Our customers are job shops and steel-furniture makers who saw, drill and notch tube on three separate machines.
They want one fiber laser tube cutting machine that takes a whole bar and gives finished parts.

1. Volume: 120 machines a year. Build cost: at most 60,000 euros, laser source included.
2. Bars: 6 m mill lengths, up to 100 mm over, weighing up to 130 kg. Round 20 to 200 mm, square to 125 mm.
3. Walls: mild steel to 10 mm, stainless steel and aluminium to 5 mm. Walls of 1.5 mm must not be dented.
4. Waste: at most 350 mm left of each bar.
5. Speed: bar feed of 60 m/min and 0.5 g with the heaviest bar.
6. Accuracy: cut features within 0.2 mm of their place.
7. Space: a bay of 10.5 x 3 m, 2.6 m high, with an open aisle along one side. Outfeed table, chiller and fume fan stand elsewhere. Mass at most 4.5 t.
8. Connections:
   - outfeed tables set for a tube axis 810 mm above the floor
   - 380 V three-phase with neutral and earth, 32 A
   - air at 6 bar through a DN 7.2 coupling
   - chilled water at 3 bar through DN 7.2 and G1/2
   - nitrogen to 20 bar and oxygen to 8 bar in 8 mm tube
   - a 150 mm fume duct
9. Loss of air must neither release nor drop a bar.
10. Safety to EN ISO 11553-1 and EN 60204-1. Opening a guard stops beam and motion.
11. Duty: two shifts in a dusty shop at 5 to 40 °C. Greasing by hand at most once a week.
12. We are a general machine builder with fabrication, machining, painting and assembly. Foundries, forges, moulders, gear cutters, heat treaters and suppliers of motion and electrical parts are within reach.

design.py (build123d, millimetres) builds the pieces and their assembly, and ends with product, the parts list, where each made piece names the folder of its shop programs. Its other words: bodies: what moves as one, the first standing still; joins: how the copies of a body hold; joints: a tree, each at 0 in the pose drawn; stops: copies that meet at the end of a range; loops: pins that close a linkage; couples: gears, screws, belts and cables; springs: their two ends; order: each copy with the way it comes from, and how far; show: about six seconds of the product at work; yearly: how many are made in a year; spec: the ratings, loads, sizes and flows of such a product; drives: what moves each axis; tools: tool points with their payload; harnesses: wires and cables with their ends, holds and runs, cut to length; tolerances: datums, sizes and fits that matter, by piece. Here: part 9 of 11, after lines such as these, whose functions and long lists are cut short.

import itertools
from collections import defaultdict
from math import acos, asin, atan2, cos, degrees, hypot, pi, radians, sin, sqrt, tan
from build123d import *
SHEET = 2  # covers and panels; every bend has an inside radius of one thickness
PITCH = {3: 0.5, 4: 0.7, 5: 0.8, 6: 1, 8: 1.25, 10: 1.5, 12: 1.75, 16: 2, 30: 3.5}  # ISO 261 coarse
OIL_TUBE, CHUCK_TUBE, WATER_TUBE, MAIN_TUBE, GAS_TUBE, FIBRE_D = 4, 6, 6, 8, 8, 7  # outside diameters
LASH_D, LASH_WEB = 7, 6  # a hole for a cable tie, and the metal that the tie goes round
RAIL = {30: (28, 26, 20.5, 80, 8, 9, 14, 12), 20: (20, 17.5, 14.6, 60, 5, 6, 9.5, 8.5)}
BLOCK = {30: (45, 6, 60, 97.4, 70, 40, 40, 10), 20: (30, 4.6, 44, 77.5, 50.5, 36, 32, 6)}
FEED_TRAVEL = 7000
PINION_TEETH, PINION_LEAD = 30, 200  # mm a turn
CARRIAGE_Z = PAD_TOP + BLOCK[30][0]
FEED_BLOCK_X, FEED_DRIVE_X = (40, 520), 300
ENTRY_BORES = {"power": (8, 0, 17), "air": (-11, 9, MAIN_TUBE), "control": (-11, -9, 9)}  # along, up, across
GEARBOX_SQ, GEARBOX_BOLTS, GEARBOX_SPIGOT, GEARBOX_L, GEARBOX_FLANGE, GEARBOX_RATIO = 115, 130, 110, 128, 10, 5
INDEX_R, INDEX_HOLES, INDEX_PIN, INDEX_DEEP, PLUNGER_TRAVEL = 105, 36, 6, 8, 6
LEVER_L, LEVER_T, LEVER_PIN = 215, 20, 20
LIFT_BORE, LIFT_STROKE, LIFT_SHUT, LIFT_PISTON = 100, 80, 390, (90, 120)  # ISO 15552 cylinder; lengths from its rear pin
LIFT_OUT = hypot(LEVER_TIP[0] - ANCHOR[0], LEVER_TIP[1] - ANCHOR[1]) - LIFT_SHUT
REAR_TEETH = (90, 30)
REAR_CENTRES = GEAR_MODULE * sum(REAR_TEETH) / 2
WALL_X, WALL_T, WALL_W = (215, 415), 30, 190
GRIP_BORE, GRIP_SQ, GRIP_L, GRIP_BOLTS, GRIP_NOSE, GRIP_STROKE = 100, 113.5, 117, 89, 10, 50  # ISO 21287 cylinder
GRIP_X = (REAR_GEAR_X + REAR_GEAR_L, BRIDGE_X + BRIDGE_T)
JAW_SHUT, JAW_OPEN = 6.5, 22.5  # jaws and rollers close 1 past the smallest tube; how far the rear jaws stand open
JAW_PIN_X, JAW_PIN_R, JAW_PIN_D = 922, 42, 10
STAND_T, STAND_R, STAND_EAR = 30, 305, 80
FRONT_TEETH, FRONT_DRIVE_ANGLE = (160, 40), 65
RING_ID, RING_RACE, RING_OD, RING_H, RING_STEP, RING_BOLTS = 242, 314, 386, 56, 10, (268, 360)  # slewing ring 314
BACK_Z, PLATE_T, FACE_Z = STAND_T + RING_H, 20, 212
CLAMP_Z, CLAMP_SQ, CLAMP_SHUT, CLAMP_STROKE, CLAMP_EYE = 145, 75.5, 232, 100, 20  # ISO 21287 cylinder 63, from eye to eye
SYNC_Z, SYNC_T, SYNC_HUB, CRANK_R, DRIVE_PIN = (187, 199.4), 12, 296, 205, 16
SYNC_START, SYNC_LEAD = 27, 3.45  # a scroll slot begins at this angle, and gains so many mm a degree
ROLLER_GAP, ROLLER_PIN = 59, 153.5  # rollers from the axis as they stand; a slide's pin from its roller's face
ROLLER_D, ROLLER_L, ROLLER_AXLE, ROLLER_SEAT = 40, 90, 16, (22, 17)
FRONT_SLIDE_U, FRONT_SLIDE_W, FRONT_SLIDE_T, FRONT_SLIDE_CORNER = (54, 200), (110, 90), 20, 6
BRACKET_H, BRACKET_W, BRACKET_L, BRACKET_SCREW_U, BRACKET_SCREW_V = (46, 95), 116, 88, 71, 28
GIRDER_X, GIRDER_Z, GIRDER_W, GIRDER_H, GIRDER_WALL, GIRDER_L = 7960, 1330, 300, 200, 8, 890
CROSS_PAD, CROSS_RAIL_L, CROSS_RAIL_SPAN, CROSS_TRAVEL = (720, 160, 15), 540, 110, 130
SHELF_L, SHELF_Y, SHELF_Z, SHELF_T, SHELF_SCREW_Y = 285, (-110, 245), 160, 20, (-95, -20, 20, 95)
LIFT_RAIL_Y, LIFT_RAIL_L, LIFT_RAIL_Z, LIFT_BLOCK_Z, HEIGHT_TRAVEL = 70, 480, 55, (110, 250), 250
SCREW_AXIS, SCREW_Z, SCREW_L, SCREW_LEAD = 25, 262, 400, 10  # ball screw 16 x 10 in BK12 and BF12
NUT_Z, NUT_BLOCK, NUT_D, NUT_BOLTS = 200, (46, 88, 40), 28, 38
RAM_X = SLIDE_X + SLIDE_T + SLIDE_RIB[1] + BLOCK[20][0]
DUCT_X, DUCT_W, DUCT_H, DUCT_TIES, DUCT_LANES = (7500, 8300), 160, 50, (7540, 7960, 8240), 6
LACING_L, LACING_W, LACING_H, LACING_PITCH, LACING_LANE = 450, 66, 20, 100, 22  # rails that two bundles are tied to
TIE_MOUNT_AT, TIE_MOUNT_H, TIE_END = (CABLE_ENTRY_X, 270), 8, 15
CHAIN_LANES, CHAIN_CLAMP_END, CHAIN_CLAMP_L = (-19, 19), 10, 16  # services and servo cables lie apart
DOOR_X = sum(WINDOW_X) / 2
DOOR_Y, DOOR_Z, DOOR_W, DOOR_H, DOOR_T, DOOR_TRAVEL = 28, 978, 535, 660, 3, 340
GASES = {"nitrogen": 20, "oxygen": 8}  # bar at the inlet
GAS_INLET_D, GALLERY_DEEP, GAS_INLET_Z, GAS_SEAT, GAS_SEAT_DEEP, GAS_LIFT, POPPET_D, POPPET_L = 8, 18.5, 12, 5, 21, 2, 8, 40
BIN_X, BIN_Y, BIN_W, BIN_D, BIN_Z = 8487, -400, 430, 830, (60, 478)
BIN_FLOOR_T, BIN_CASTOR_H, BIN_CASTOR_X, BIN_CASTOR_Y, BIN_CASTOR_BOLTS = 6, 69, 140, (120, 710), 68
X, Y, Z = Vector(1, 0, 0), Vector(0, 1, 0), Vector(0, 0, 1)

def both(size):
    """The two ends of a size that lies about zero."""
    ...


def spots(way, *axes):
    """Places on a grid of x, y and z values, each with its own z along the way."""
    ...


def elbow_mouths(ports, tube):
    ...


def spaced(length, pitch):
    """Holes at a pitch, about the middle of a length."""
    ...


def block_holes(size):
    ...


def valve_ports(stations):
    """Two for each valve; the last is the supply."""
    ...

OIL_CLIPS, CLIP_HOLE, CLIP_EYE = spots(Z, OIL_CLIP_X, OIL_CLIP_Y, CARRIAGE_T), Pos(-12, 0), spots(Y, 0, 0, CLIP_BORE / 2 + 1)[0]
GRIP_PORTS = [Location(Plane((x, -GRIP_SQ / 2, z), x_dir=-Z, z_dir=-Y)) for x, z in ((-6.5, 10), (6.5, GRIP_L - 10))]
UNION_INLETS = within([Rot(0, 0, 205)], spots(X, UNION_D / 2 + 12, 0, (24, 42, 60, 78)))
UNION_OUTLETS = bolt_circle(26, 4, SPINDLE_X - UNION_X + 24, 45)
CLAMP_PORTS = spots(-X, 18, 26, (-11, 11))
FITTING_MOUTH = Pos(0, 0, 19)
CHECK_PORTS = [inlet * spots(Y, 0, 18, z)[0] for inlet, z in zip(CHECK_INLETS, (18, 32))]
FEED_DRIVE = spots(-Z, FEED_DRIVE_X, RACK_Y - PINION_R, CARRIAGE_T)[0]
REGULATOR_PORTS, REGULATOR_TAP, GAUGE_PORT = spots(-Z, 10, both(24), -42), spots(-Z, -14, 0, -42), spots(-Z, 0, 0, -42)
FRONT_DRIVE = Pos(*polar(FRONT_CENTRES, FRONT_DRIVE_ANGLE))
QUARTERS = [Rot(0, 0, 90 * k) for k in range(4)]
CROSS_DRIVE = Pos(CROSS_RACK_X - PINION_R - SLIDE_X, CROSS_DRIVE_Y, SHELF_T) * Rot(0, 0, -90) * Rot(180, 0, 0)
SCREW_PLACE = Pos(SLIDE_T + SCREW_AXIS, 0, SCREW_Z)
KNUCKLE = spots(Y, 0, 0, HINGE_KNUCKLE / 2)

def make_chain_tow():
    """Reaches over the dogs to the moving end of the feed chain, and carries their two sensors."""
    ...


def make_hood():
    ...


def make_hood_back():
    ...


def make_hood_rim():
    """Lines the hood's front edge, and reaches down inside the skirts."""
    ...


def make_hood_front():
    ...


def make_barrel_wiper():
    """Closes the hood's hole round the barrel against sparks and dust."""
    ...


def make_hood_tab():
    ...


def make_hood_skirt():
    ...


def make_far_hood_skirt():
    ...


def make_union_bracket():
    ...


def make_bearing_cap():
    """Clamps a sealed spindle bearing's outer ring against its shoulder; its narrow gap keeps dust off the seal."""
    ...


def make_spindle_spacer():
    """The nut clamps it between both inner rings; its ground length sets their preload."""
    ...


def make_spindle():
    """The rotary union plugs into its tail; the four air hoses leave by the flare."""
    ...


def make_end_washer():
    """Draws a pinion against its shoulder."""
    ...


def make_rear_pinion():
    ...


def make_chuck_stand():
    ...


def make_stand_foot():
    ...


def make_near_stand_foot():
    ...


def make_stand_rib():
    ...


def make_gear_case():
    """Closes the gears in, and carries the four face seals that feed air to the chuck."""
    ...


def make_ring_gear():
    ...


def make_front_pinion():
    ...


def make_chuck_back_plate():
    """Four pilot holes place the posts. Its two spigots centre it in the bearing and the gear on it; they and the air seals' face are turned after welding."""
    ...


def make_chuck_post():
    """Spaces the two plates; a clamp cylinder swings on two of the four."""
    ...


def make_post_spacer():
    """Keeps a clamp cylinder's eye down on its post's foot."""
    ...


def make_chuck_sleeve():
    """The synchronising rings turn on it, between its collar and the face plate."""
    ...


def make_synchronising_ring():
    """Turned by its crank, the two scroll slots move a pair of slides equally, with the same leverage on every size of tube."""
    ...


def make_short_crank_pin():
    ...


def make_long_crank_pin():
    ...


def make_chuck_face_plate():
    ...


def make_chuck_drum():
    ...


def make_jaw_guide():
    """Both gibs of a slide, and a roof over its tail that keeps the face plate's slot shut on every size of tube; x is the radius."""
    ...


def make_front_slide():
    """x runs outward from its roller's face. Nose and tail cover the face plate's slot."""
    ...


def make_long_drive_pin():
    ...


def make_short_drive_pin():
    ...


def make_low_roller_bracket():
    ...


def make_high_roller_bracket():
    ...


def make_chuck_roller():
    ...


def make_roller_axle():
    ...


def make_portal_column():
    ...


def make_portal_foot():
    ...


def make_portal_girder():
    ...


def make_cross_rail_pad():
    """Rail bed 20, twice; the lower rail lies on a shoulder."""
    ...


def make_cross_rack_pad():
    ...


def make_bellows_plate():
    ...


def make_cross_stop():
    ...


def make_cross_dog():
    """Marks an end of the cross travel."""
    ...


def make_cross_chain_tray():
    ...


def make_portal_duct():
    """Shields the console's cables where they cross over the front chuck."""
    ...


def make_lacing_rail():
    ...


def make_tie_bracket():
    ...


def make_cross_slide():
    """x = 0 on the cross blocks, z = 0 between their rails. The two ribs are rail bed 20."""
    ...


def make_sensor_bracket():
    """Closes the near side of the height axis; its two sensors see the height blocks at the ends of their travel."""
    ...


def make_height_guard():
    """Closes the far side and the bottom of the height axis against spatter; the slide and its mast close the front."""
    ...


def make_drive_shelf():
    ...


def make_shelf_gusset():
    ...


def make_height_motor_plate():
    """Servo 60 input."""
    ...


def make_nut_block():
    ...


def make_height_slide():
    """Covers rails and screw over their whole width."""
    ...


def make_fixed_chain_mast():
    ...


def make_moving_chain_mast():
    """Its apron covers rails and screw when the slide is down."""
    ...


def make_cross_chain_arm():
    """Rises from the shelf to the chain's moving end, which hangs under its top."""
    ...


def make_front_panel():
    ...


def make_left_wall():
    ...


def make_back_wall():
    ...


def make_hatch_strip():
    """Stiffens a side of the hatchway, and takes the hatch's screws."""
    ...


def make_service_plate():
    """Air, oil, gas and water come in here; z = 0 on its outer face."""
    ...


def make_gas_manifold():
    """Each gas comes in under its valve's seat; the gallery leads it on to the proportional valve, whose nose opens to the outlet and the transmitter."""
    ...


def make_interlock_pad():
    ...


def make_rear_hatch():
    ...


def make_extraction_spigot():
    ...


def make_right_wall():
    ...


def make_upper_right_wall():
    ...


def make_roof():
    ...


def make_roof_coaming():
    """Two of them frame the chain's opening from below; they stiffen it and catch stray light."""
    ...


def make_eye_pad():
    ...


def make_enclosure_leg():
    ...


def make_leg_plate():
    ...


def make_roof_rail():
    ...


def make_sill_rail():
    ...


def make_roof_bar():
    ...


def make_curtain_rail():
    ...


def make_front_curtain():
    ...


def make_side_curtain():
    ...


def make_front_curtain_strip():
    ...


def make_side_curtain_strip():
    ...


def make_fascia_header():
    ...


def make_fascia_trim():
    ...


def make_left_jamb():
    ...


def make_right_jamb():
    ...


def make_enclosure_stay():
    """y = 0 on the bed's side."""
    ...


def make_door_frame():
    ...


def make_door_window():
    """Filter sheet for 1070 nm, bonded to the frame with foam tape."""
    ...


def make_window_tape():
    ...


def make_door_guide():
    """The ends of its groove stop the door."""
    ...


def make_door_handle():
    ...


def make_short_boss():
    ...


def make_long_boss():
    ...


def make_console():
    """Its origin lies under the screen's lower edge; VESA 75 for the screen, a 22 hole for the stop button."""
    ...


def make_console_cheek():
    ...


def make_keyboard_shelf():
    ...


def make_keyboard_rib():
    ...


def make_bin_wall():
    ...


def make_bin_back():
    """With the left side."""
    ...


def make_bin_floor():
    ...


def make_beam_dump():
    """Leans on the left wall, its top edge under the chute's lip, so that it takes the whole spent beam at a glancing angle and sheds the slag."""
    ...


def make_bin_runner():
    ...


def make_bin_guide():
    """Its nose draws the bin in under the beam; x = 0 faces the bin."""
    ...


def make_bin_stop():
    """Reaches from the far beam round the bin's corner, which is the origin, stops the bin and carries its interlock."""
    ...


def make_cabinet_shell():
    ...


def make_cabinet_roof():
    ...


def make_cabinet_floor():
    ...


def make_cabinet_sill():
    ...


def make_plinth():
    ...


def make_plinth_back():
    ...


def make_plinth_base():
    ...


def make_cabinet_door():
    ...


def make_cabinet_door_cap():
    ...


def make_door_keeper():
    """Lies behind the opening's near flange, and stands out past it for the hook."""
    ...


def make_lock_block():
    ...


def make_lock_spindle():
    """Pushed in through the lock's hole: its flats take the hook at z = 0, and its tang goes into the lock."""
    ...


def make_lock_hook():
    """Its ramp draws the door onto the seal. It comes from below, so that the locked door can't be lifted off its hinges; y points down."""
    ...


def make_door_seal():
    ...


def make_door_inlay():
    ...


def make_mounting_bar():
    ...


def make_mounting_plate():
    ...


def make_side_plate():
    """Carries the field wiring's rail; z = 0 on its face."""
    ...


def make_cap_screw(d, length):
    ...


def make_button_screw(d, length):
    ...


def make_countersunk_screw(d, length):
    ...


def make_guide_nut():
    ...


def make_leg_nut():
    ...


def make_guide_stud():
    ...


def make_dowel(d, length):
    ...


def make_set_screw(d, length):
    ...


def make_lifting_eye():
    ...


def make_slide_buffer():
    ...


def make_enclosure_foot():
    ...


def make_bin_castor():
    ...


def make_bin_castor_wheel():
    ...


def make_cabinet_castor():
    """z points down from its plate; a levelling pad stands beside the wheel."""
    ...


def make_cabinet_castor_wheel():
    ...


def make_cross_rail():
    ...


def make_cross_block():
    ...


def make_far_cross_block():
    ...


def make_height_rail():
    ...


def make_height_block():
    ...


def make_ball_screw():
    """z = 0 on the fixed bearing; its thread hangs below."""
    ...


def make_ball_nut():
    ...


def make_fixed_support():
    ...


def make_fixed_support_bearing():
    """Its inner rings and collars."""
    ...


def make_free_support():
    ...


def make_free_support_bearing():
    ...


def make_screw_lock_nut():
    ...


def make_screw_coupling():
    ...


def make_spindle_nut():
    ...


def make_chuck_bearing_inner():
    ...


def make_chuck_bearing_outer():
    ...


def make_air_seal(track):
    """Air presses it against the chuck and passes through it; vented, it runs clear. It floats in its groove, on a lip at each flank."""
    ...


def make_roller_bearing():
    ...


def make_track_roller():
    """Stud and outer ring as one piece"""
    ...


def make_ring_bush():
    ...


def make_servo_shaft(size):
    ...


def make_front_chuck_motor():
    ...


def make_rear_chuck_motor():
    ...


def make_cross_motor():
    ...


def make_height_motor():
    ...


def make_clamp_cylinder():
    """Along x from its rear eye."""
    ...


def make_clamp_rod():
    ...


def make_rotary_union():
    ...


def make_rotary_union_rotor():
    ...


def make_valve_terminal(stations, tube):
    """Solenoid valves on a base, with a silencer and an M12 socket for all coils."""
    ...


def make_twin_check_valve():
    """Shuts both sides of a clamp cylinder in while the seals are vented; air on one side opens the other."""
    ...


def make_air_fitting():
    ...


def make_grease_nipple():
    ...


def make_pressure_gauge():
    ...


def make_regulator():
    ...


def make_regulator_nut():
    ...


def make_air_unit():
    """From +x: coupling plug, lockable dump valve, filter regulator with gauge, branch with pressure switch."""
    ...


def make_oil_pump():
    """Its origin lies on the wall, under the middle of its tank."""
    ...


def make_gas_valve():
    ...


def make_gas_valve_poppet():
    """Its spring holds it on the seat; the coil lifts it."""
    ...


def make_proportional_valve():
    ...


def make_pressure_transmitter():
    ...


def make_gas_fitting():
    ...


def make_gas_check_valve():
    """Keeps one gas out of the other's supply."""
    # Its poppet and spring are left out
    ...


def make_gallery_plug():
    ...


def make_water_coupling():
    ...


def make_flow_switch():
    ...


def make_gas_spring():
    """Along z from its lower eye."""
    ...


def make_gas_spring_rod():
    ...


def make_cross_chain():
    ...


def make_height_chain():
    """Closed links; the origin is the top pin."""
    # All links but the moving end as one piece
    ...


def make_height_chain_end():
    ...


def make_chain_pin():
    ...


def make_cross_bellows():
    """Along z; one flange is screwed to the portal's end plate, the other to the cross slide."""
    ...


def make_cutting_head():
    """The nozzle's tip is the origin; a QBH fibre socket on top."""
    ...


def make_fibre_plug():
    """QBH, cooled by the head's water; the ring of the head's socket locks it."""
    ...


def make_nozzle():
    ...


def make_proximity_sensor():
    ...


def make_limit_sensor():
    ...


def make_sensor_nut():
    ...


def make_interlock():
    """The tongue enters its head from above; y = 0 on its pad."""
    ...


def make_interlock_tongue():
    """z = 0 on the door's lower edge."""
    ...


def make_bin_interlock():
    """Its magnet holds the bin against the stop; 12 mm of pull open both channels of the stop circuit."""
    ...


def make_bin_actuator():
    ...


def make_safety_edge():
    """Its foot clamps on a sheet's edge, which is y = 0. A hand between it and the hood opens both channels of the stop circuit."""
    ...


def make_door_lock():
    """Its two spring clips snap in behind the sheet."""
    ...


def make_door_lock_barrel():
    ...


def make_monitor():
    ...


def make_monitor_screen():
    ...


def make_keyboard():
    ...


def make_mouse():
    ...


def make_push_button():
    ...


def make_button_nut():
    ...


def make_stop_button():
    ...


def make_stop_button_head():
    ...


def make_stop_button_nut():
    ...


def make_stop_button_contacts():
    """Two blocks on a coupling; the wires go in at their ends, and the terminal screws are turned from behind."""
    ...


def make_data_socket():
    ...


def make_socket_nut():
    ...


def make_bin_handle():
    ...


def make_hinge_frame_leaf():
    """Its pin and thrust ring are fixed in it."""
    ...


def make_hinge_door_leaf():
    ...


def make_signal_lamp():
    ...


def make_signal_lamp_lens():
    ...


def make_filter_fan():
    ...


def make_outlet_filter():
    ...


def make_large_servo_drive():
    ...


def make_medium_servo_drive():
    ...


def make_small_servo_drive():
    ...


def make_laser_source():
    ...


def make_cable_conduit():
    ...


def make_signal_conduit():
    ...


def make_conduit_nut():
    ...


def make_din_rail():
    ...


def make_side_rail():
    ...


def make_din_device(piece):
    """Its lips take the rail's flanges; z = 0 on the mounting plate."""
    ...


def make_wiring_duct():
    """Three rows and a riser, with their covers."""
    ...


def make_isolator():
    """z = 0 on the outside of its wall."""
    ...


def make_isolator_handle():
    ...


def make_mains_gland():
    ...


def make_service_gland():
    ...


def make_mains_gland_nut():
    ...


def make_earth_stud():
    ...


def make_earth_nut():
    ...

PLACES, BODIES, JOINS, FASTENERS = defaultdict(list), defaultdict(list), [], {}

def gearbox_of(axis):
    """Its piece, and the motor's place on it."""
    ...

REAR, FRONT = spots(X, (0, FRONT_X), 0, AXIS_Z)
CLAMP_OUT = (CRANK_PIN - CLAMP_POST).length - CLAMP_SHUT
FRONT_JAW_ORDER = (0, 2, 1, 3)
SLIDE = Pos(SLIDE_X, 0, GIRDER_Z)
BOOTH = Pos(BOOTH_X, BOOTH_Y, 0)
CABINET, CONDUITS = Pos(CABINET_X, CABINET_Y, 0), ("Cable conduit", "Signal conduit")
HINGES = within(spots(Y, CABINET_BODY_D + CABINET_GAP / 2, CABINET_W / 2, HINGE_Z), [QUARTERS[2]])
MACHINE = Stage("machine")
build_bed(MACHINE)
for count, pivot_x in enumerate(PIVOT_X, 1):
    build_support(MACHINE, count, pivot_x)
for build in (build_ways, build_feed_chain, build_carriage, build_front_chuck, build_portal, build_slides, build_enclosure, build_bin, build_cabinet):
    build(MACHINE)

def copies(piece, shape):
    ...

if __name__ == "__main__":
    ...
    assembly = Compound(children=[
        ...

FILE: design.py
        *copies("Spindle", make_spindle()),  # Spindle
        *copies("Bearing cap", make_bearing_cap()),  # Bearing cap
        *copies("Spindle spacer", make_spindle_spacer()),  # Spindle spacer
        *copies("Spindle nut", make_spindle_nut()),  # Spindle nut
        *copies("Rotary union", make_rotary_union()),  # Rotary union
        *copies("Rotary union rotor", make_rotary_union_rotor()),  # Rotary union rotor
        *copies("Union bracket", make_union_bracket()),  # Union bracket
        *copies("Rear pinion", make_rear_pinion()),  # Rear pinion
        *copies("End washer", make_end_washer()),  # End washer
        *copies("Rear chuck motor", make_rear_chuck_motor()),  # Rear chuck motor
        *copies("Rear chuck motor shaft", make_servo_shaft(130)),  # Rear chuck motor shaft
        *copies("Chain tow", make_chain_tow()),  # Chain tow
        *copies("Proximity sensor", make_proximity_sensor()),  # Proximity sensor
        *copies("Limit sensor", make_limit_sensor()),  # Limit sensor
        *copies("Sensor nut", make_sensor_nut()),  # Sensor nut
        *copies("Far hood skirt", make_far_hood_skirt()),  # Far hood skirt
        *copies("Hood skirt", make_hood_skirt()),  # Hood skirt
        *copies("Hood", make_hood()),  # Hood
        *copies("Hood tab", make_hood_tab()),  # Hood tab
        *copies("Hood rim", make_hood_rim()),  # Hood rim
        *copies("Pressure gauge", make_pressure_gauge()),  # Pressure gauge
        *copies("Regulator", make_regulator()),  # Regulator
        *copies("Regulator nut", make_regulator_nut()),  # Regulator nut
        *copies("Hood back", make_hood_back()),  # Hood back
        *copies("Hood front", make_hood_front()),  # Hood front
        *copies("Barrel wiper", make_barrel_wiper()),  # Barrel wiper
        *copies("Chuck stand", make_chuck_stand()),  # Chuck stand
        *copies("Stand foot", make_stand_foot()),  # Stand foot
        *copies("Near stand foot", make_near_stand_foot()),  # Near stand foot
        *copies("Stand rib", make_stand_rib()),  # Stand rib
        *copies("Chuck bearing inner", make_chuck_bearing_inner()),  # Chuck bearing inner
        *copies("Chuck bearing outer", make_chuck_bearing_outer()),  # Chuck bearing outer
        *copies("Front pinion", make_front_pinion()),  # Front pinion
        *copies("Front chuck motor", make_front_chuck_motor()),  # Front chuck motor
        *copies("Front chuck motor shaft", make_servo_shaft(130)),  # Front chuck motor shaft
        *copies("Gear case", make_gear_case()),  # Gear case
        *copies("Air fitting", make_air_fitting()),  # Air fitting
        *copies("Grease nipple", make_grease_nipple()),  # Grease nipple
        *copies("Air seal 514", make_air_seal(0)),  # Air seal 514
        *copies("Air seal 536", make_air_seal(1)),  # Air seal 536
        *copies("Air seal 558", make_air_seal(2)),  # Air seal 558
        *copies("Air seal 580", make_air_seal(3)),  # Air seal 580
        *copies("Chuck back plate", make_chuck_back_plate()),  # Chuck back plate
        *copies("Chuck post", make_chuck_post()),  # Chuck post
        *copies("Post spacer", make_post_spacer()),  # Post spacer
        *copies("Ring gear", make_ring_gear()),  # Ring gear
        *copies("Twin check valve", make_twin_check_valve()),  # Twin check valve
        *copies("Clamp cylinder", make_clamp_cylinder()),  # Clamp cylinder
        *copies("Clamp rod", make_clamp_rod()),  # Clamp rod
        *copies("Chuck sleeve", make_chuck_sleeve()),  # Chuck sleeve
        *copies("Synchronising ring", make_synchronising_ring()),  # Synchronising ring
        *copies("Short crank pin", make_short_crank_pin()),  # Short crank pin
        *copies("Long crank pin", make_long_crank_pin()),  # Long crank pin
        *copies("Chuck face plate", make_chuck_face_plate()),  # Chuck face plate
        *copies("Chuck drum", make_chuck_drum()),  # Chuck drum
        *copies("Front slide", make_front_slide()),  # Front slide
        *copies("Low roller bracket", make_low_roller_bracket()),  # Low roller bracket
        *copies("Chuck roller", make_chuck_roller()),  # Chuck roller
        *copies("Roller bearing", make_roller_bearing()),  # Roller bearing
        *copies("Roller axle", make_roller_axle()),  # Roller axle
        *copies("High roller bracket", make_high_roller_bracket()),  # High roller bracket
        *copies("Jaw guide", make_jaw_guide()),  # Jaw guide
        *copies("Long drive pin", make_long_drive_pin()),  # Long drive pin
        *copies("Short drive pin", make_short_drive_pin()),  # Short drive pin
        *copies("Track roller", make_track_roller()),  # Track roller
        *copies("Ring bush", make_ring_bush()),  # Ring bush
        *copies("Portal girder", make_portal_girder()),  # Portal girder
        *copies("Portal column", make_portal_column()),  # Portal column
        *copies("Portal foot", make_portal_foot()),  # Portal foot
        *copies("Cross rail pad", make_cross_rail_pad()),  # Cross rail pad
        *copies("Cross rack pad", make_cross_rack_pad()),  # Cross rack pad
        *copies("Cross stop", make_cross_stop()),  # Cross stop
        *copies("Cross dog", make_cross_dog()),  # Cross dog
        *copies("Cross chain tray", make_cross_chain_tray()),  # Cross chain tray
        *copies("Lacing rail", make_lacing_rail()),  # Lacing rail
        *copies("Portal duct", make_portal_duct()),  # Portal duct
        *copies("Tie bracket", make_tie_bracket()),  # Tie bracket
        *copies("Bellows plate", make_bellows_plate()),  # Bellows plate
        *copies("Cross rail", make_cross_rail()),  # Cross rail
        *copies("Cross block", make_cross_block()),  # Cross block
        *copies("Far cross block", make_far_cross_block()),  # Far cross block
        *copies("Slide buffer", make_slide_buffer()),  # Slide buffer
        *copies("Cross chain", make_cross_chain()),  # Cross chain
        *copies("Clamp valves", make_valve_terminal(2, CHUCK_TUBE)),  # Clamp valves
        *copies("Drive shelf", make_drive_shelf()),  # Drive shelf
        *copies("Shelf gusset", make_shelf_gusset()),  # Shelf gusset
        *copies("Cross slide", make_cross_slide()),  # Cross slide
        *copies("Cross motor", make_cross_motor()),  # Cross motor
        *copies("Cross motor shaft", make_servo_shaft(130)),  # Cross motor shaft
        *copies("Cross bellows", make_cross_bellows()),  # Cross bellows
        *copies("Height rail", make_height_rail()),  # Height rail
        *copies("Height block", make_height_block()),  # Height block
        *copies("Sensor bracket", make_sensor_bracket()),  # Sensor bracket
        *copies("Height guard", make_height_guard()),  # Height guard
        *copies("Ball screw", make_ball_screw()),  # Ball screw
        *copies("Ball nut", make_ball_nut()),  # Ball nut
        *copies("Nut block", make_nut_block()),  # Nut block
        *copies("Fixed support", make_fixed_support()),  # Fixed support
        *copies("Fixed support bearing", make_fixed_support_bearing()),  # Fixed support bearing
        *copies("Screw lock nut", make_screw_lock_nut()),  # Screw lock nut
        *copies("Free support", make_free_support()),  # Free support
        *copies("Free support bearing", make_free_support_bearing()),  # Free support bearing
        *copies("Screw coupling", make_screw_coupling()),  # Screw coupling
        *copies("Height motor plate", make_height_motor_plate()),  # Height motor plate
        *copies("Height motor", make_height_motor()),  # Height motor
        *copies("Height motor shaft", make_servo_shaft(60)),  # Height motor shaft
        *copies("Height slide", make_height_slide()),  # Height slide
        *copies("Cutting head", make_cutting_head()),  # Cutting head
        *copies("Nozzle", make_nozzle()),  # Nozzle
        *copies("Fibre plug", make_fibre_plug()),  # Fibre plug
        *copies("Cross chain arm", make_cross_chain_arm()),  # Cross chain arm
        *copies("Fixed chain mast", make_fixed_chain_mast()),  # Fixed chain mast
        *copies("Height chain", make_height_chain()),  # Height chain
        *copies("Height chain end", make_height_chain_end()),  # Height chain end
        *copies("Chain pin", make_chain_pin()),  # Chain pin
        *copies("Moving chain mast", make_moving_chain_mast()),  # Moving chain mast
        *copies("Roof bar", make_roof_bar()),  # Roof bar
        *copies("Roof rail", make_roof_rail()),  # Roof rail
        *copies("Enclosure leg", make_enclosure_leg()),  # Enclosure leg
        *copies("Leg plate", make_leg_plate()),  # Leg plate
        *copies("Sill rail", make_sill_rail()),  # Sill rail
        *copies("Curtain rail", make_curtain_rail()),  # Curtain rail
        *copies("Roof", make_roof()),  # Roof
        *copies("Roof coaming", make_roof_coaming()),  # Roof coaming
        *copies("Eye pad", make_eye_pad()),  # Eye pad
        *copies("Left wall", make_left_wall()),  # Left wall
        *copies("Right wall", make_right_wall()),  # Right wall
        *copies("Upper right wall", make_upper_right_wall()),  # Upper right wall
        *copies("Back wall", make_back_wall()),  # Back wall
        *copies("Extraction spigot", make_extraction_spigot()),  # Extraction spigot
        *copies("Hatch strip", make_hatch_strip()),  # Hatch strip
        *copies("Service plate", make_service_plate()),  # Service plate
        *copies("Water coupling", make_water_coupling()),  # Water coupling
        *copies("Flow switch", make_flow_switch()),  # Flow switch
        *copies("Service gland", make_service_gland()),  # Service gland
        *copies("Gas manifold", make_gas_manifold()),  # Gas manifold
        *copies("Gas fitting", make_gas_fitting()),  # Gas fitting
        *copies("Gas check valve", make_gas_check_valve()),  # Gas check valve
        *copies("Gallery plug", make_gallery_plug()),  # Gallery plug
        *copies("Pressure transmitter", make_pressure_transmitter()),  # Pressure transmitter
        *copies("Proportional valve", make_proportional_valve()),  # Proportional valve
        *copies("Gas valve", make_gas_valve()),  # Gas valve
        *copies("Gas valve poppet", make_gas_valve_poppet()),  # Gas valve poppet
        *copies("Oil pump", make_oil_pump()),  # Oil pump
        *copies("Air unit", make_air_unit()),  # Air unit
        *copies("Front panel", make_front_panel()),  # Front panel
        *copies("Fascia header", make_fascia_header()),  # Fascia header
        *copies("Fascia trim", make_fascia_trim()),  # Fascia trim
        *copies("Left jamb", make_left_jamb()),  # Left jamb
        *copies("Right jamb", make_right_jamb()),  # Right jamb
        *copies("Enclosure stay", make_enclosure_stay()),  # Enclosure stay
        *copies("Long boss", make_long_boss()),  # Long boss
        *copies("Console", make_console()),  # Console
        *copies("Console cheek", make_console_cheek()),  # Console cheek
        *copies("Keyboard rib", make_keyboard_rib()),  # Keyboard rib
        *copies("Keyboard shelf", make_keyboard_shelf()),  # Keyboard shelf
        *copies("Monitor", make_monitor()),  # Monitor
        *copies("Monitor screen", make_monitor_screen()),  # Monitor screen
        *copies("Stop button", make_stop_button()),  # Stop button
        *copies("Stop button head", make_stop_button_head()),  # Stop button head
        *copies("Stop button nut", make_stop_button_nut()),  # Stop button nut
        *copies("Stop button contacts", make_stop_button_contacts()),  # Stop button contacts
        *copies("Data socket", make_data_socket()),  # Data socket
        *copies("Socket nut", make_socket_nut()),  # Socket nut
        *copies("Lifting eye", make_lifting_eye()),  # Lifting eye
        *copies("Enclosure foot", make_enclosure_foot()),  # Enclosure foot
        *copies("Leg nut", make_leg_nut()),  # Leg nut
        *copies("Guide stud", make_guide_stud()),  # Guide stud
        *copies("Door frame", make_door_frame()),  # Door frame

        *copies("Short boss", make_short_boss()),  # Short boss
        *copies("Door window", make_door_window()),  # Door window
        *copies("Window tape", make_window_tape()),  # Window tape
        *copies("Door guide", make_door_guide()),  # Door guide
        *copies("Guide nut", make_guide_nut()),  # Guide nut
        *copies("Door handle", make_door_handle()),  # Door handle
        *copies("Interlock pad", make_interlock_pad()),  # Interlock pad
        *copies("Interlock", make_interlock()),  # Interlock
        *copies("Interlock tongue", make_interlock_tongue()),  # Interlock tongue
        *copies("Safety edge", make_safety_edge()),  # Safety edge
        *copies("Gas spring", make_gas_spring()),  # Gas spring
        *copies("Gas spring rod", make_gas_spring_rod()),  # Gas spring rod
        *copies("Front curtain", make_front_curtain()),  # Front curtain
        *copies("Front curtain strip", make_front_curtain_strip()),  # Front curtain strip
        *copies("Side curtain", make_side_curtain()),  # Side curtain
        *copies("Side curtain strip", make_side_curtain_strip()),  # Side curtain strip
        *copies("Rear hatch", make_rear_hatch()),  # Rear hatch
        *copies("Keyboard", make_keyboard()),  # Keyboard
        *copies("Mouse", make_mouse()),  # Mouse
        *copies("Bin wall", make_bin_wall()),  # Bin wall
        *copies("Bin floor", make_bin_floor()),  # Bin floor
        *copies("Beam dump", make_beam_dump()),  # Beam dump
        *copies("Bin runner", make_bin_runner()),  # Bin runner
        *copies("Bin guide", make_bin_guide()),  # Bin guide
        *copies("Bin stop", make_bin_stop()),  # Bin stop
        *copies("Bin interlock", make_bin_interlock()),  # Bin interlock
        *copies("Bin actuator", make_bin_actuator()),  # Bin actuator
        *copies("Bin back", make_bin_back()),  # Bin back
        *copies("Bin castor", make_bin_castor()),  # Bin castor
        *copies("Bin castor wheel", make_bin_castor_wheel()),  # Bin castor wheel
        *copies("Bin handle", make_bin_handle()),  # Bin handle
        *copies("Plinth base", make_plinth_base()),  # Plinth base
        *copies("Plinth", make_plinth()),  # Plinth
        *copies("Plinth back", make_plinth_back()),  # Plinth back
        *copies("Cabinet floor", make_cabinet_floor()),  # Cabinet floor
        *copies("Cabinet shell", make_cabinet_shell()),  # Cabinet shell
        *copies("Cabinet roof", make_cabinet_roof()),  # Cabinet roof
        *copies("Cabinet sill", make_cabinet_sill()),  # Cabinet sill
        *copies("Side plate", make_side_plate()),  # Side plate
        *copies("Mounting bar", make_mounting_bar()),  # Mounting bar
        *copies("Hinge frame leaf", make_hinge_frame_leaf()),  # Hinge frame leaf
        *copies("Cabinet castor", make_cabinet_castor()),  # Cabinet castor
        *copies("Cabinet castor wheel", make_cabinet_castor_wheel()),  # Cabinet castor wheel
        *copies("Signal lamp", make_signal_lamp()),  # Signal lamp
        *copies("Signal lamp lens", make_signal_lamp_lens()),  # Signal lamp lens
        *copies("Mounting plate", make_mounting_plate()),  # Mounting plate
        *copies("Large servo drive", make_large_servo_drive()),  # Large servo drive
        *copies("Medium servo drive", make_medium_servo_drive()),  # Medium servo drive
        *copies("Small servo drive", make_small_servo_drive()),  # Small servo drive
        *copies("Laser source", make_laser_source()),  # Laser source
        *copies("Top-hat rail", make_din_rail()),  # Top-hat rail
        *copies("Wiring duct", make_wiring_duct()),  # Wiring duct
        *copies("Isolator", make_isolator()),  # Isolator
        *copies("Isolator handle", make_isolator_handle()),  # Isolator handle
        *copies("Mains gland", make_mains_gland()),  # Mains gland
        *copies("Mains gland nut", make_mains_gland_nut()),  # Mains gland nut
        *copies("Earth stud", make_earth_stud()),  # Earth stud
        *copies("Earth nut", make_earth_nut()),  # Earth nut
        *copies("Mains terminals", make_din_device("Mains terminals")),  # Mains terminals
        *copies("Laser breaker", make_din_device("Laser breaker")),  # Laser breaker
        *copies("Breaker", make_din_device("Breaker")),  # Breaker
        *copies("Contactor", make_din_device("Contactor")),  # Contactor
        *copies("Control breaker", make_din_device("Control breaker")),  # Control breaker
        *copies("Power supply", make_din_device("Power supply")),  # Power supply
        *copies("Safety relay", make_din_device("Safety relay")),  # Safety relay
        *copies("Controller", make_din_device("Controller")),  # Controller
        *copies("Field terminals", make_din_device("Field terminals")),  # Field terminals
        *copies("Side rail", make_side_rail()),  # Side rail
        *copies("Earth terminals", make_din_device("Earth terminals")),  # Earth terminals
        *copies("Height controller", make_din_device("Height controller")),  # Height controller
        *copies("Terminal board", make_din_device("Terminal board")),  # Terminal board
        *copies("Filter fan", make_filter_fan()),  # Filter fan
        *copies("Outlet filter", make_outlet_filter()),  # Outlet filter
        *copies("Cabinet door", make_cabinet_door()),  # Cabinet door
        *copies("Cabinet door cap", make_cabinet_door_cap()),  # Cabinet door cap
        *copies("Door keeper", make_door_keeper()),  # Door keeper
        *copies("Lock block", make_lock_block()),  # Lock block
        *copies("Lock spindle", make_lock_spindle()),  # Lock spindle
        *copies("Lock hook", make_lock_hook()),  # Lock hook
        *copies("Door lock", make_door_lock()),  # Door lock
        *copies("Door lock barrel", make_door_lock_barrel()),  # Door lock barrel
        *copies("Door seal", make_door_seal()),  # Door seal
        *copies("Hinge door leaf", make_hinge_door_leaf()),  # Hinge door leaf
        *copies("Door inlay", make_door_inlay()),  # Door inlay
        *copies("Push button", make_push_button()),  # Push button
        *copies("Button nut", make_button_nut()),  # Button nut
        *copies("Cable conduit", make_cable_conduit()),  # Cable conduit
        *copies("Signal conduit", make_signal_conduit()),  # Signal conduit
        *copies("Conduit nut", make_conduit_nut()),  # Conduit nut
        *copies("Button screw M3x6", make_button_screw(3, 6)),  # Button screw M3x6
        *copies("Button screw M5x6", make_button_screw(5, 6)),  # Button screw M5x6
        *copies("Button screw M5x10", make_button_screw(5, 10)),  # Button screw M5x10
        *copies("Button screw M5x16", make_button_screw(5, 16)),  # Button screw M5x16
        *copies("Button screw M6x8", make_button_screw(6, 8)),  # Button screw M6x8
        *copies("Button screw M6x12", make_button_screw(6, 12)),  # Button screw M6x12
        *copies("Button screw M10x25", make_button_screw(10, 25)),  # Button screw M10x25
        *copies("Cap screw M4x6", make_cap_screw(4, 6)),  # Cap screw M4x6
        *copies("Cap screw M4x10", make_cap_screw(4, 10)),  # Cap screw M4x10
        *copies("Cap screw M4x16", make_cap_screw(4, 16)),  # Cap screw M4x16
        *copies("Cap screw M4x40", make_cap_screw(4, 40)),  # Cap screw M4x40
        *copies("Cap screw M5x10", make_cap_screw(5, 10)),  # Cap screw M5x10
        *copies("Cap screw M5x16", make_cap_screw(5, 16)),  # Cap screw M5x16
        *copies("Cap screw M5x20", make_cap_screw(5, 20)),  # Cap screw M5x20
        *copies("Cap screw M5x25", make_cap_screw(5, 25)),  # Cap screw M5x25
        *copies("Cap screw M6x12", make_cap_screw(6, 12)),  # Cap screw M6x12
        *copies("Cap screw M6x16", make_cap_screw(6, 16)),  # Cap screw M6x16
        *copies("Cap screw M6x20", make_cap_screw(6, 20)),  # Cap screw M6x20
        *copies("Cap screw M6x25", make_cap_screw(6, 25)),  # Cap screw M6x25
        *copies("Cap screw M6x30", make_cap_screw(6, 30)),  # Cap screw M6x30
        *copies("Cap screw M6x50", make_cap_screw(6, 50)),  # Cap screw M6x50
        *copies("Cap screw M8x16", make_cap_screw(8, 16)),  # Cap screw M8x16
        *copies("Cap screw M8x20", make_cap_screw(8, 20)),  # Cap screw M8x20
        *copies("Cap screw M8x25", make_cap_screw(8, 25)),  # Cap screw M8x25
        *copies("Cap screw M8x30", make_cap_screw(8, 30)),  # Cap screw M8x30
        *copies("Cap screw M8x45", make_cap_screw(8, 45)),  # Cap screw M8x45
        *copies("Cap screw M10x16", make_cap_screw(10, 16)),  # Cap screw M10x16
        *copies("Cap screw M10x30", make_cap_screw(10, 30)),  # Cap screw M10x30
        *copies("Cap screw M10x40", make_cap_screw(10, 40)),  # Cap screw M10x40
        *copies("Cap screw M10x45", make_cap_screw(10, 45)),  # Cap screw M10x45
        *copies("Cap screw M10x50", make_cap_screw(10, 50)),  # Cap screw M10x50
        *copies("Cap screw M12x35", make_cap_screw(12, 35)),  # Cap screw M12x35
        *copies("Cap screw M12x40", make_cap_screw(12, 40)),  # Cap screw M12x40
        *copies("Cap screw M12x50", make_cap_screw(12, 50)),  # Cap screw M12x50
        *copies("Cap screw M16x45", make_cap_screw(16, 45)),  # Cap screw M16x45
        *copies("Countersunk screw M5x16", make_countersunk_screw(5, 16)),  # Countersunk screw M5x16
        *copies("Countersunk screw M6x20", make_countersunk_screw(6, 20)),  # Countersunk screw M6x20
        *copies("Countersunk screw M12x30", make_countersunk_screw(12, 30)),  # Countersunk screw M12x30
        *copies("Dowel 10x35", make_dowel(10, 35)),  # Dowel 10x35
        *copies("Dowel 10x40", make_dowel(10, 40)),  # Dowel 10x40
        *copies("Set screw M6x12", make_set_screw(6, 12)),  # Set screw M6x12
    ])


# ---------------------------------------------------------------- Product
WHITE, GREY, BLACK, LIGHT = "#eef0f6 paint", "#4b4b4e paint", "#1e1e1f paint", "#c9cad0 paint"
S235, S355, DC01, C45, CRMO, ALU = "mild steel S235", "structural steel S355", "steel DC01", "steel C45", "alloy steel 42CrMo4", "aluminium 6061-T6"


def made(material, finish, *names, **more):
    return {name: {"folder": name.lower().replace(" ", "_"), "material": material, "finish": finish, **more} for name in names}


def bought(name, *parts):
    """A unit as it is sold. Each part: piece, material, finish, grams, and its threads if it has any."""
    return {piece: {"bought": name, "material": material, "finish": finish, "grams": grams, **({"threads": sum(threads, [])} if threads else {})}
            for piece, material, finish, grams, *threads in parts}


def springy(pieces):
    return {name: {**entry, "flexible": True} for name, entry in pieces.items()}


def threads(places, d, depth, pitch=None, male=False):
    return [{"male": male, "d": d, "pitch": pitch or PITCH[d], "from": list(place.position), "to": list((place * Pos(0, 0, -depth)).position)} for place in places]


def servo(piece, name, grams, shaft_grams):
    return bought(f"AC servo motor {name}, absolute encoder", (piece, "aluminium and steel", "black paint", grams), (f"{piece} shaft", C45, "steel", shaft_grams))


def guide(axis, size, length, fitting, rail_grams, block_grams, *more_blocks):
    tapped = threads(block_holes(size), RAIL[size][4], BLOCK[size][7])
    return bought(f"profile rail and carriage {size}, standard, {length} long, with {fitting}", (f"{axis} rail", "bearing steel", "ground steel", rail_grams),
                  *((piece, "bearing steel", "ground steel", block_grams, tapped) for piece in (f"{axis} block", *more_blocks)))


def joint(name, kind, base, body, place, limits=None, **more):
    """A hinge about, or a slide along, the z of its place."""
    return {"name": name, "type": kind, "on": base, "moves": body, "at": list(place.position), "axis": [round(v, 6) for v in place.z_axis.direction],
            **({"range": [round(v, 2) for v in limits]} if limits else {}), **more}


def pin_loop(first, second, place, along=None):
    way = {"type": "slot", "along": list((place * Pos(along.normalized())).position - place.position)} if along else {}
    return {"between": [first, second], "at": list(place.position), "axis": [round(v, 6) for v in place.z_axis.direction], **way}


def end_stops(name, limits, *pairs):
    return [{"joint": name, "at": round(at, 2), "between": list(pair)} for at, pair in zip(limits, itertools.cycle(pairs))]


ON_X, ON_Y = spots(X, 0, 0, 0)[0], spots(Y, 0, 0, 0)[0]
LIFT_RANGE, GRIP_RANGE, CLAMP_RANGE = (-LIFT_OUT, LIFT_STROKE - LIFT_OUT), (JAW_OPEN - GRIP_STROKE, JAW_OPEN), (-CLAMP_OUT, CLAMP_STROKE - CLAMP_OUT)
SUPPORTS_DOWN = {f"lift {n}": round(-LIFT_OUT, 2) for n in (1, 2, 3)}
JOINTS = [
    # The supports drop one by one, each just before the carriage reaches it
    joint("feed", "slide", "frame", "carriage", Pos(FEED_DRIVE_X, 0, CARRIAGE_Z) * ON_X, (0, FEED_TRAVEL), after=SUPPORTS_DOWN),
    joint("rear chuck", "hinge", "carriage", "rear chuck", REAR * Pos(0, 0, WALL_X[1])),
    joint("front chuck", "hinge", "frame", "front chuck", FRONT * Pos(0, 0, STAND_T + RING_H / 2)),
    joint("cross", "slide", "frame", "cross slide", SLIDE * ON_Y, both(2 * CROSS_TRAVEL)),
    joint("height", "slide", "cross slide", "height slide", Pos(RAM_X, 0, GIRDER_Z + NUT_Z), (-HEIGHT_TRAVEL, 0)),
    joint("height screw", "hinge", "cross slide", "height screw", SLIDE * SCREW_PLACE),
    joint("door", "slide", "frame", "door", BOOTH * Pos(DOOR_X, DOOR_Y, DOOR_Z), (0, DOOR_TRAVEL), holds_by=["Gas spring-1", "Gas spring rod-1"]),
    # The bin rolls out along its guide, and then away on the floor
    joint("bin", "slide", "frame", "bin", spots(-Y, BIN_X, BIN_Y, BIN_CASTOR_H)[0], (0, 950), loose=True),
    joint("cabinet lock", "hinge", "cabinet door", "cabinet lock", PLACES["Door lock"][0], (-90, 0), holds_by=["Door lock-1", "Door lock barrel-1"]),
    joint("cabinet door", "hinge", "frame", "cabinet door", CABINET * HINGES[0] * KNUCKLE[0], (0, 180), after={"cabinet lock": -90}, holds_by="hand"),
]
STOPS = [
    *end_stops("feed", (0, FEED_TRAVEL), ("Striker-1", "Feed buffer-1"), ("Striker-1", "Feed buffer-2")),
    *end_stops("cross", both(2 * CROSS_TRAVEL), ("Drive shelf-1", "Slide buffer-1"), ("Drive shelf-1", "Slide buffer-2")),
    *end_stops("height", (-HEIGHT_TRAVEL, 0), ("Slide buffer-4", "Cross slide-1"), ("Slide buffer-3", "Cross slide-1")),
    *end_stops("door", (0, DOOR_TRAVEL), ("Door frame-1", "Door guide-1")),
    *end_stops("cabinet lock", (-90, 0), ("Door lock barrel-1", "Door lock-1")),
    *end_stops("bin", [0], ("Bin back-1", "Bin stop-1")),
]
LOOPS = []
COUPLES = [
    {"follows": "feed pinion", "drive": "feed", "ratio": -360 / PINION_LEAD, "between": ["Rack pinion-1", "Rack-1"], "unit": True},
    {"follows": "cross pinion", "drive": "cross", "ratio": 360 / PINION_LEAD, "between": ["Rack pinion-2", "Short rack-1"], "unit": True},
    {"follows": "rear chuck pinion", "drive": "rear chuck", "ratio": -REAR_TEETH[0] / REAR_TEETH[1], "between": ["Rear pinion-1", "Rear gear-1"]},
    {"follows": "front chuck pinion", "drive": "front chuck", "ratio": -FRONT_TEETH[0] / FRONT_TEETH[1], "between": ["Front pinion-1", "Ring gear-1"]},
    {"follows": "height screw", "drive": "height", "ratio": -360 / SCREW_LEAD, "between": ["Ball screw-1", "Ball nut-1"], "unit": True},
]
# Servos give 11.5, 8.34, 5.39 and 1.27 N m (peaks 28.7, 23.3, 14.2, 3.8); cylinders are rated at 6 bar.
DRIVES = [
    {"joint": "feed", "by": ["Feed motor-1", "Feed motor shaft-1"], "rated": 1750, "peak": 4370, "speed": 1000},  # limited in its drive, for the buffers
    {"joint": "rear chuck", "by": ["Rear chuck motor-1", "Rear chuck motor shaft-1"], "rated": 119, "peak": 332, "speed": 720},
    {"joint": "front chuck", "by": ["Front chuck motor-1", "Front chuck motor shaft-1"], "rated": 218, "peak": 545, "speed": 720},
    {"joint": "cross", "by": ["Cross motor-1", "Cross motor shaft-1"], "rated": 820, "peak": 2160, "speed": 1000},
    {"joint": "height", "by": ["Height motor-1", "Height motor shaft-1"], "rated": 718, "peak": 2140, "speed": 500, "brake": True},
]
for axis, base, place in (("feed", "carriage", Pos(0, 0, CARRIAGE_Z) * FEED_DRIVE), ("rear chuck", "carriage", REAR * Pos(-REAR_CENTRES, 0, WALL_X[1])),
                          ("front chuck", "frame", FRONT * FRONT_DRIVE), ("cross", "cross slide", SLIDE * Pos(0, 0, SHELF_Z) * CROSS_DRIVE)):
    JOINTS += [joint(f"{axis} pinion", "hinge", base, f"{axis} pinion", place), joint(f"{axis} rotor", "hinge", base, f"{axis} rotor", place * gearbox_of(axis)[1])]
    COUPLES += [{"follows": f"{axis} rotor", "drive": f"{axis} pinion", "ratio": GEARBOX_RATIO, "between": [BODIES[f"{axis} {body}"][0] for body in ("rotor", "pinion")], "unit": True}]
for n in (1, 2, 3):
    arm, cylinder = PLACES["Support arm"][n - 1], PLACES["Lift cylinder"][n - 1]
    JOINTS += [
        joint(f"arm {n}", "hinge", "frame", f"arm {n}", arm * ON_Y),
        joint(f"lift cylinder {n}", "hinge", "frame", f"lift cylinder {n}", cylinder * ON_Y),
        joint(f"lift {n}", "slide", f"lift cylinder {n}", f"lift rod {n}", cylinder, LIFT_RANGE),
        joint(f"index pin {n}", "slide", f"arm {n}", f"index pin {n}", PLACES["Index pin"][n - 1], (0, PLUNGER_TRAVEL), holds_by=[f"Index plunger-{n}", f"Index pin-{n}"]),
        joint(f"wheel {n}", "hinge", f"arm {n}", f"wheel {n}", PLACES["Support wheel"][n - 1], after={f"index pin {n}": PLUNGER_TRAVEL},
              holds_by=[f"Index pin-{n}", f"Support wheel-{n}"]),
    ]
    LOOPS += [pin_loop(f"lift rod {n}", f"arm {n}", arm * Pos(0, 0, -LEVER_L) * ON_Y)]
    STOPS += end_stops(f"lift {n}", LIFT_RANGE, (f"Lift rod-{n}", f"Lift cylinder-{n}"))
    STOPS += end_stops(f"index pin {n}", (0, PLUNGER_TRAVEL), (f"Index pin-{n}", f"Index plunger-{n}"))
    DRIVES += [{"joint": f"lift {n}", "by": [f"Lift cylinder-{n}", f"Lift rod-{n}"], "rated": 4712, "peak": 4712, "speed": 150}]
for n in (1, 2):
    cylinder = PLACES["Clamp cylinder"][n - 1]
    JOINTS += [
        joint(f"grip {n}", "slide", "rear chuck", f"wedge fork {n}", PLACES["Grip rod"][n - 1], GRIP_RANGE),
        joint(f"clamp cylinder {n}", "hinge", "front chuck", f"clamp cylinder {n}", cylinder),
        joint(f"clamp {n}", "slide", f"clamp cylinder {n}", f"clamp rod {n}", cylinder * ON_X, CLAMP_RANGE),
        joint(f"ring {n}", "hinge", "front chuck", f"ring {n}", PLACES["Synchronising ring"][n - 1]),
    ]
    LOOPS += [pin_loop(f"clamp rod {n}", f"ring {n}", PLACES["Clamp rod"][n - 1] * Pos(CLAMP_SHUT, 0))]
    STOPS += end_stops(f"grip {n}", GRIP_RANGE, (f"Grip rod-{n}", f"Grip cylinder-{n}"))
    STOPS += end_stops(f"clamp {n}", CLAMP_RANGE, (f"Clamp rod-{n}", f"Clamp cylinder-{n}"))
    DRIVES += [{"joint": f"grip {n}", "by": [f"Grip cylinder-{n}", f"Grip rod-{n}"], "rated": 4712, "peak": 4712, "speed": 60},
               {"joint": f"clamp {n}", "by": [f"Clamp cylinder-{n}", f"Clamp rod-{n}"], "rated": 1870, "peak": 1870, "speed": 100}]
for n, gas in enumerate(GASES, 1):
    JOINTS += [joint(f"{gas} valve", "slide", "frame", f"{gas} valve", PLACES["Gas valve"][n - 1], (0, GAS_LIFT))]
    STOPS += end_stops(f"{gas} valve", (0, GAS_LIFT), (f"Gas valve poppet-{n}", f"Gas valve-{n}"))
    DRIVES += [{"joint": f"{gas} valve", "by": [f"Gas valve-{n}", f"Gas valve poppet-{n}"], "rated": 60, "peak": 60, "speed": 150}]
for n, quarter in enumerate(QUARTERS, 1):
    pair = 2 - n % 2
    rear_pin = REAR * quarter * Pos(JAW_PIN_R + JAW_OPEN, 0, JAW_PIN_X)
    front_pin = FRONT * quarter * Pos(ROLLER_GAP + ROLLER_PIN, 0, SYNC_Z[pair - 1] + SYNC_T / 2)
    roller_z = FACE_Z + PLATE_T + FRONT_SLIDE_T + BRACKET_H[pair - 1] - BRACKET_H[0] / 2
    JOINTS += [
        joint(f"rear jaw {n}", "slide", "rear chuck", f"rear jaw {n}", rear_pin * ON_X),
        joint(f"front jaw {n}", "slide", "front chuck", f"front jaw {n}", front_pin * ON_X),
        joint(f"roller {n}", "hinge", f"front jaw {n}", f"roller {n}", FRONT * quarter * Pos(ROLLER_GAP + ROLLER_D / 2, 0, roller_z) * ON_Y),
    ]
    LOOPS += [pin_loop(f"wedge fork {pair}", f"rear jaw {n}", rear_pin * Rot(90, 0, 0), X + Y)]
    COUPLES += [{"follows": f"front jaw {n}", "drive": f"ring {pair}", "ratio": -SYNC_LEAD, "between": [f"Track roller-{FRONT_JAW_ORDER.index(n - 1) + 1}", f"Synchronising ring-{pair}"]}]


# ---------------------------------------------------------------- Hoses and cables
TUBES = {4: "PA12 hose 4x2.5", 6: "PU hose 6x4", 8: "PU hose 8x5.5"}
# A bundle's radius, by its number of servo axes or by what it carries.
BUNDLE_R = {1: 7.5, 2: 9.5, 3: 11, "oil": 2, "one cable": 3, "one hose": 4, "sensors": 5, "loom": 6, "signals": 7.5, "services": 9, "head": 10.5, "hoses": 11.5}
COLUMN_RAIL, HEAD_RAIL, FRONT_RAIL, RISER_RAIL, FAR_RAIL, DRIVE_RAIL, DOOR_RAIL = range(1, 8)
ON_PLATE, ON_SHELF, ON_SLIDES, IN_BOOTH, IN_CABINET = ({"after": step} for step in ("@carriage plate", "@cross slide", "Fibre plug-1", "Air unit-1", "Conduit nut-4"))
HARNESSES = []


def on_copy(copy, place):
    """A place of a piece in the machine: its point, its z and its x."""
    piece, number = copy.rsplit("-", 1)
    place = PLACES[piece][int(number) - 1] * place
    return [[round(v, 3) for v in vector] for vector in (place.position, place.z_axis.direction, place.x_axis.direction)]


def plug(copy, mouth, by="fitting", **more):
    at, out, row = on_copy(copy, mouth)
    return {"on": copy, "by": by, "at": at, "out": out, **({} if "exit" in more else {"row": row}), **more}


def clipped(copy, eye=CLIP_EYE):
    at, along, _ = on_copy(copy, eye)
    return {"by": copy, "at": at, "along": along}


def tie(copy, at, along, **more):
    return {"tie": copy, "at": list(at), "along": list(along), **more}


def over(copy, place, bundle, **more):
    """A tie over a place of a piece; the bundle runs along its x."""
    at, _, along = on_copy(copy, place * Pos(0, 0, BUNDLE_R[bundle]))
    return tie(copy, at, along, **more)


def lashed(copy, edge, bundle, **more):
    return over(copy, edge * Pos(0, LASH_WEB / 2), bundle, **more)


def laced(rail, station, lane, bundle, piece="Lacing rail", **more):
    """A tie on a lacing rail; stations and lanes are counted from its middle."""
    return over(f"{piece}-{rail}", Pos(station * LACING_PITCH, lane * LACING_LANE / 2, LACING_H), bundle, **more)


def mounted(number, bundle, **more):
    return over(f"Tie mount-{number}", Pos(0, 0, TIE_MOUNT_H) * QUARTERS[1], bundle, **more)


def saddled(lane, bundle):
    """A tie at the feed chain's moving end."""
    return over("Twin tie mount-1", Pos(-CHAIN_LANES[lane], 0, TIE_MOUNT_H) * QUARTERS[1], bundle)


def in_tray(station, lane, bundle):
    """Lanes are counted from the bed."""
    return over("Cable tray-1", Pos(DUCT_TIES[station - 1], spaced(DUCT_LANES * LACING_LANE, LACING_LANE)[lane], SHEET), bundle)


def entered(way):
    return clipped("Grommet-1", Pos(*ENTRY_BORES[way][:2], SHEET / 2))


def fork(at):
    return {"at": list(at), "along": list(Y)}


def route(*words, **more):
    return {"via": [list(word) if isinstance(word, (tuple, Vector)) else word for word in words], **more}


def trunk(*words):
    return route(*words, cover="ties")


def harness(name, after, ends, holds, runs, cables, wires=()):
    runs = [run if isinstance(run, dict) else route(*run) for run in runs]
    HARNESSES.append({"name": name, "after": after, "ends": ends, "holds": holds, "runs": runs, "cables": cables, **({"wires": wires} if wires else {})})


def tubing(tube, start, end):
    return {"kind": TUBES[tube], "d": tube, "from": start, "to": end}


def hoses(name, after, tube, pairs, holds, runs):
    """Hoses that share a way; the ends of the nth are called a<n> and b<n>."""
    harness(name, after, {f"{side}{n}": end for n, pair in enumerate(pairs, 1) for side, end in zip("ab", pair)}, holds, runs,
            [tubing(tube, f"a{n}", f"b{n}") for n in range(1, len(pairs) + 1)])


def hose(name, after, tube, start, end, length, *via):
    hoses(name, after, tube, [(start, end)], {}, [["a1", length, *via, "b1"]])


# Rear chuck: from the hood's regulator to the valves, through the rotary union and the spindle to both sides of each cylinder.
hose("Rear chuck supply", "Regulator nut-1", MAIN_TUBE, plug("Regulator-1", REGULATOR_PORTS[0]), plug("Grip valves-1", valve_ports(2)[-1], after="@hood"), 915,
     (470, -290, 800), (380, -340, 665), (60, -335, 662), (5, -240, 662))
for n, (outer, inner) in enumerate(((205, 348), (205, 442), (205, 570), (215, 660))):
    hose(f"Union air {n + 1}", "@rear chuck", CHUCK_TUBE, plug("Grip valves-1", valve_ports(2)[3 - n]), plug("Rotary union-1", UNION_INLETS[n]), outer)
    outlet, mouth = plug("Rotary union rotor-1", UNION_OUTLETS[n - 2]), plug(f"Grip cylinder-{n // 2 + 1}", elbow_mouths(GRIP_PORTS, CHUCK_TUBE)[n % 2])
    hose(f"Grip air {n + 1}", "Chuck head-1", CHUCK_TUBE, outlet, mouth, inner, (WALL_X[1], *outlet["at"][1:]), *[(GRIP_X[0], *mouth["at"][1:])][:n])

# Front chuck: from the regulator to the valves, through the gear case and its face seals to the check valves, and on to both sides of each cylinder.
hose("Front chuck supply", "Clamp valves-1", MAIN_TUBE, plug("Regulator-2", REGULATOR_PORTS[0], **IN_BOOTH), plug("Clamp valves-1", valve_ports(2)[-1]), 375,
     (8025, -405, 900), (8000, -450, 865), (7900, -465, 885), (7835, -466, 915))
for n, (port, outer, inner) in enumerate(((1, 195, 195), (0, 155, 205), (3, 140, 210), (2, 115, 215))):
    hose(f"Seal air {n + 1}", "Clamp valves-1", CHUCK_TUBE, plug("Clamp valves-1", valve_ports(2)[port]), plug(f"Air fitting-{n + 1}", FITTING_MOUTH), outer)
    hose(f"Clamp air {n + 1}", "Clamp cylinder-2", CHUCK_TUBE, plug(f"Twin check valve-{n // 2 + 1}", CHECK_PORTS[n % 2]),
         plug(f"Clamp cylinder-{n // 2 + 1}", CLAMP_PORTS[n % 2]), inner)
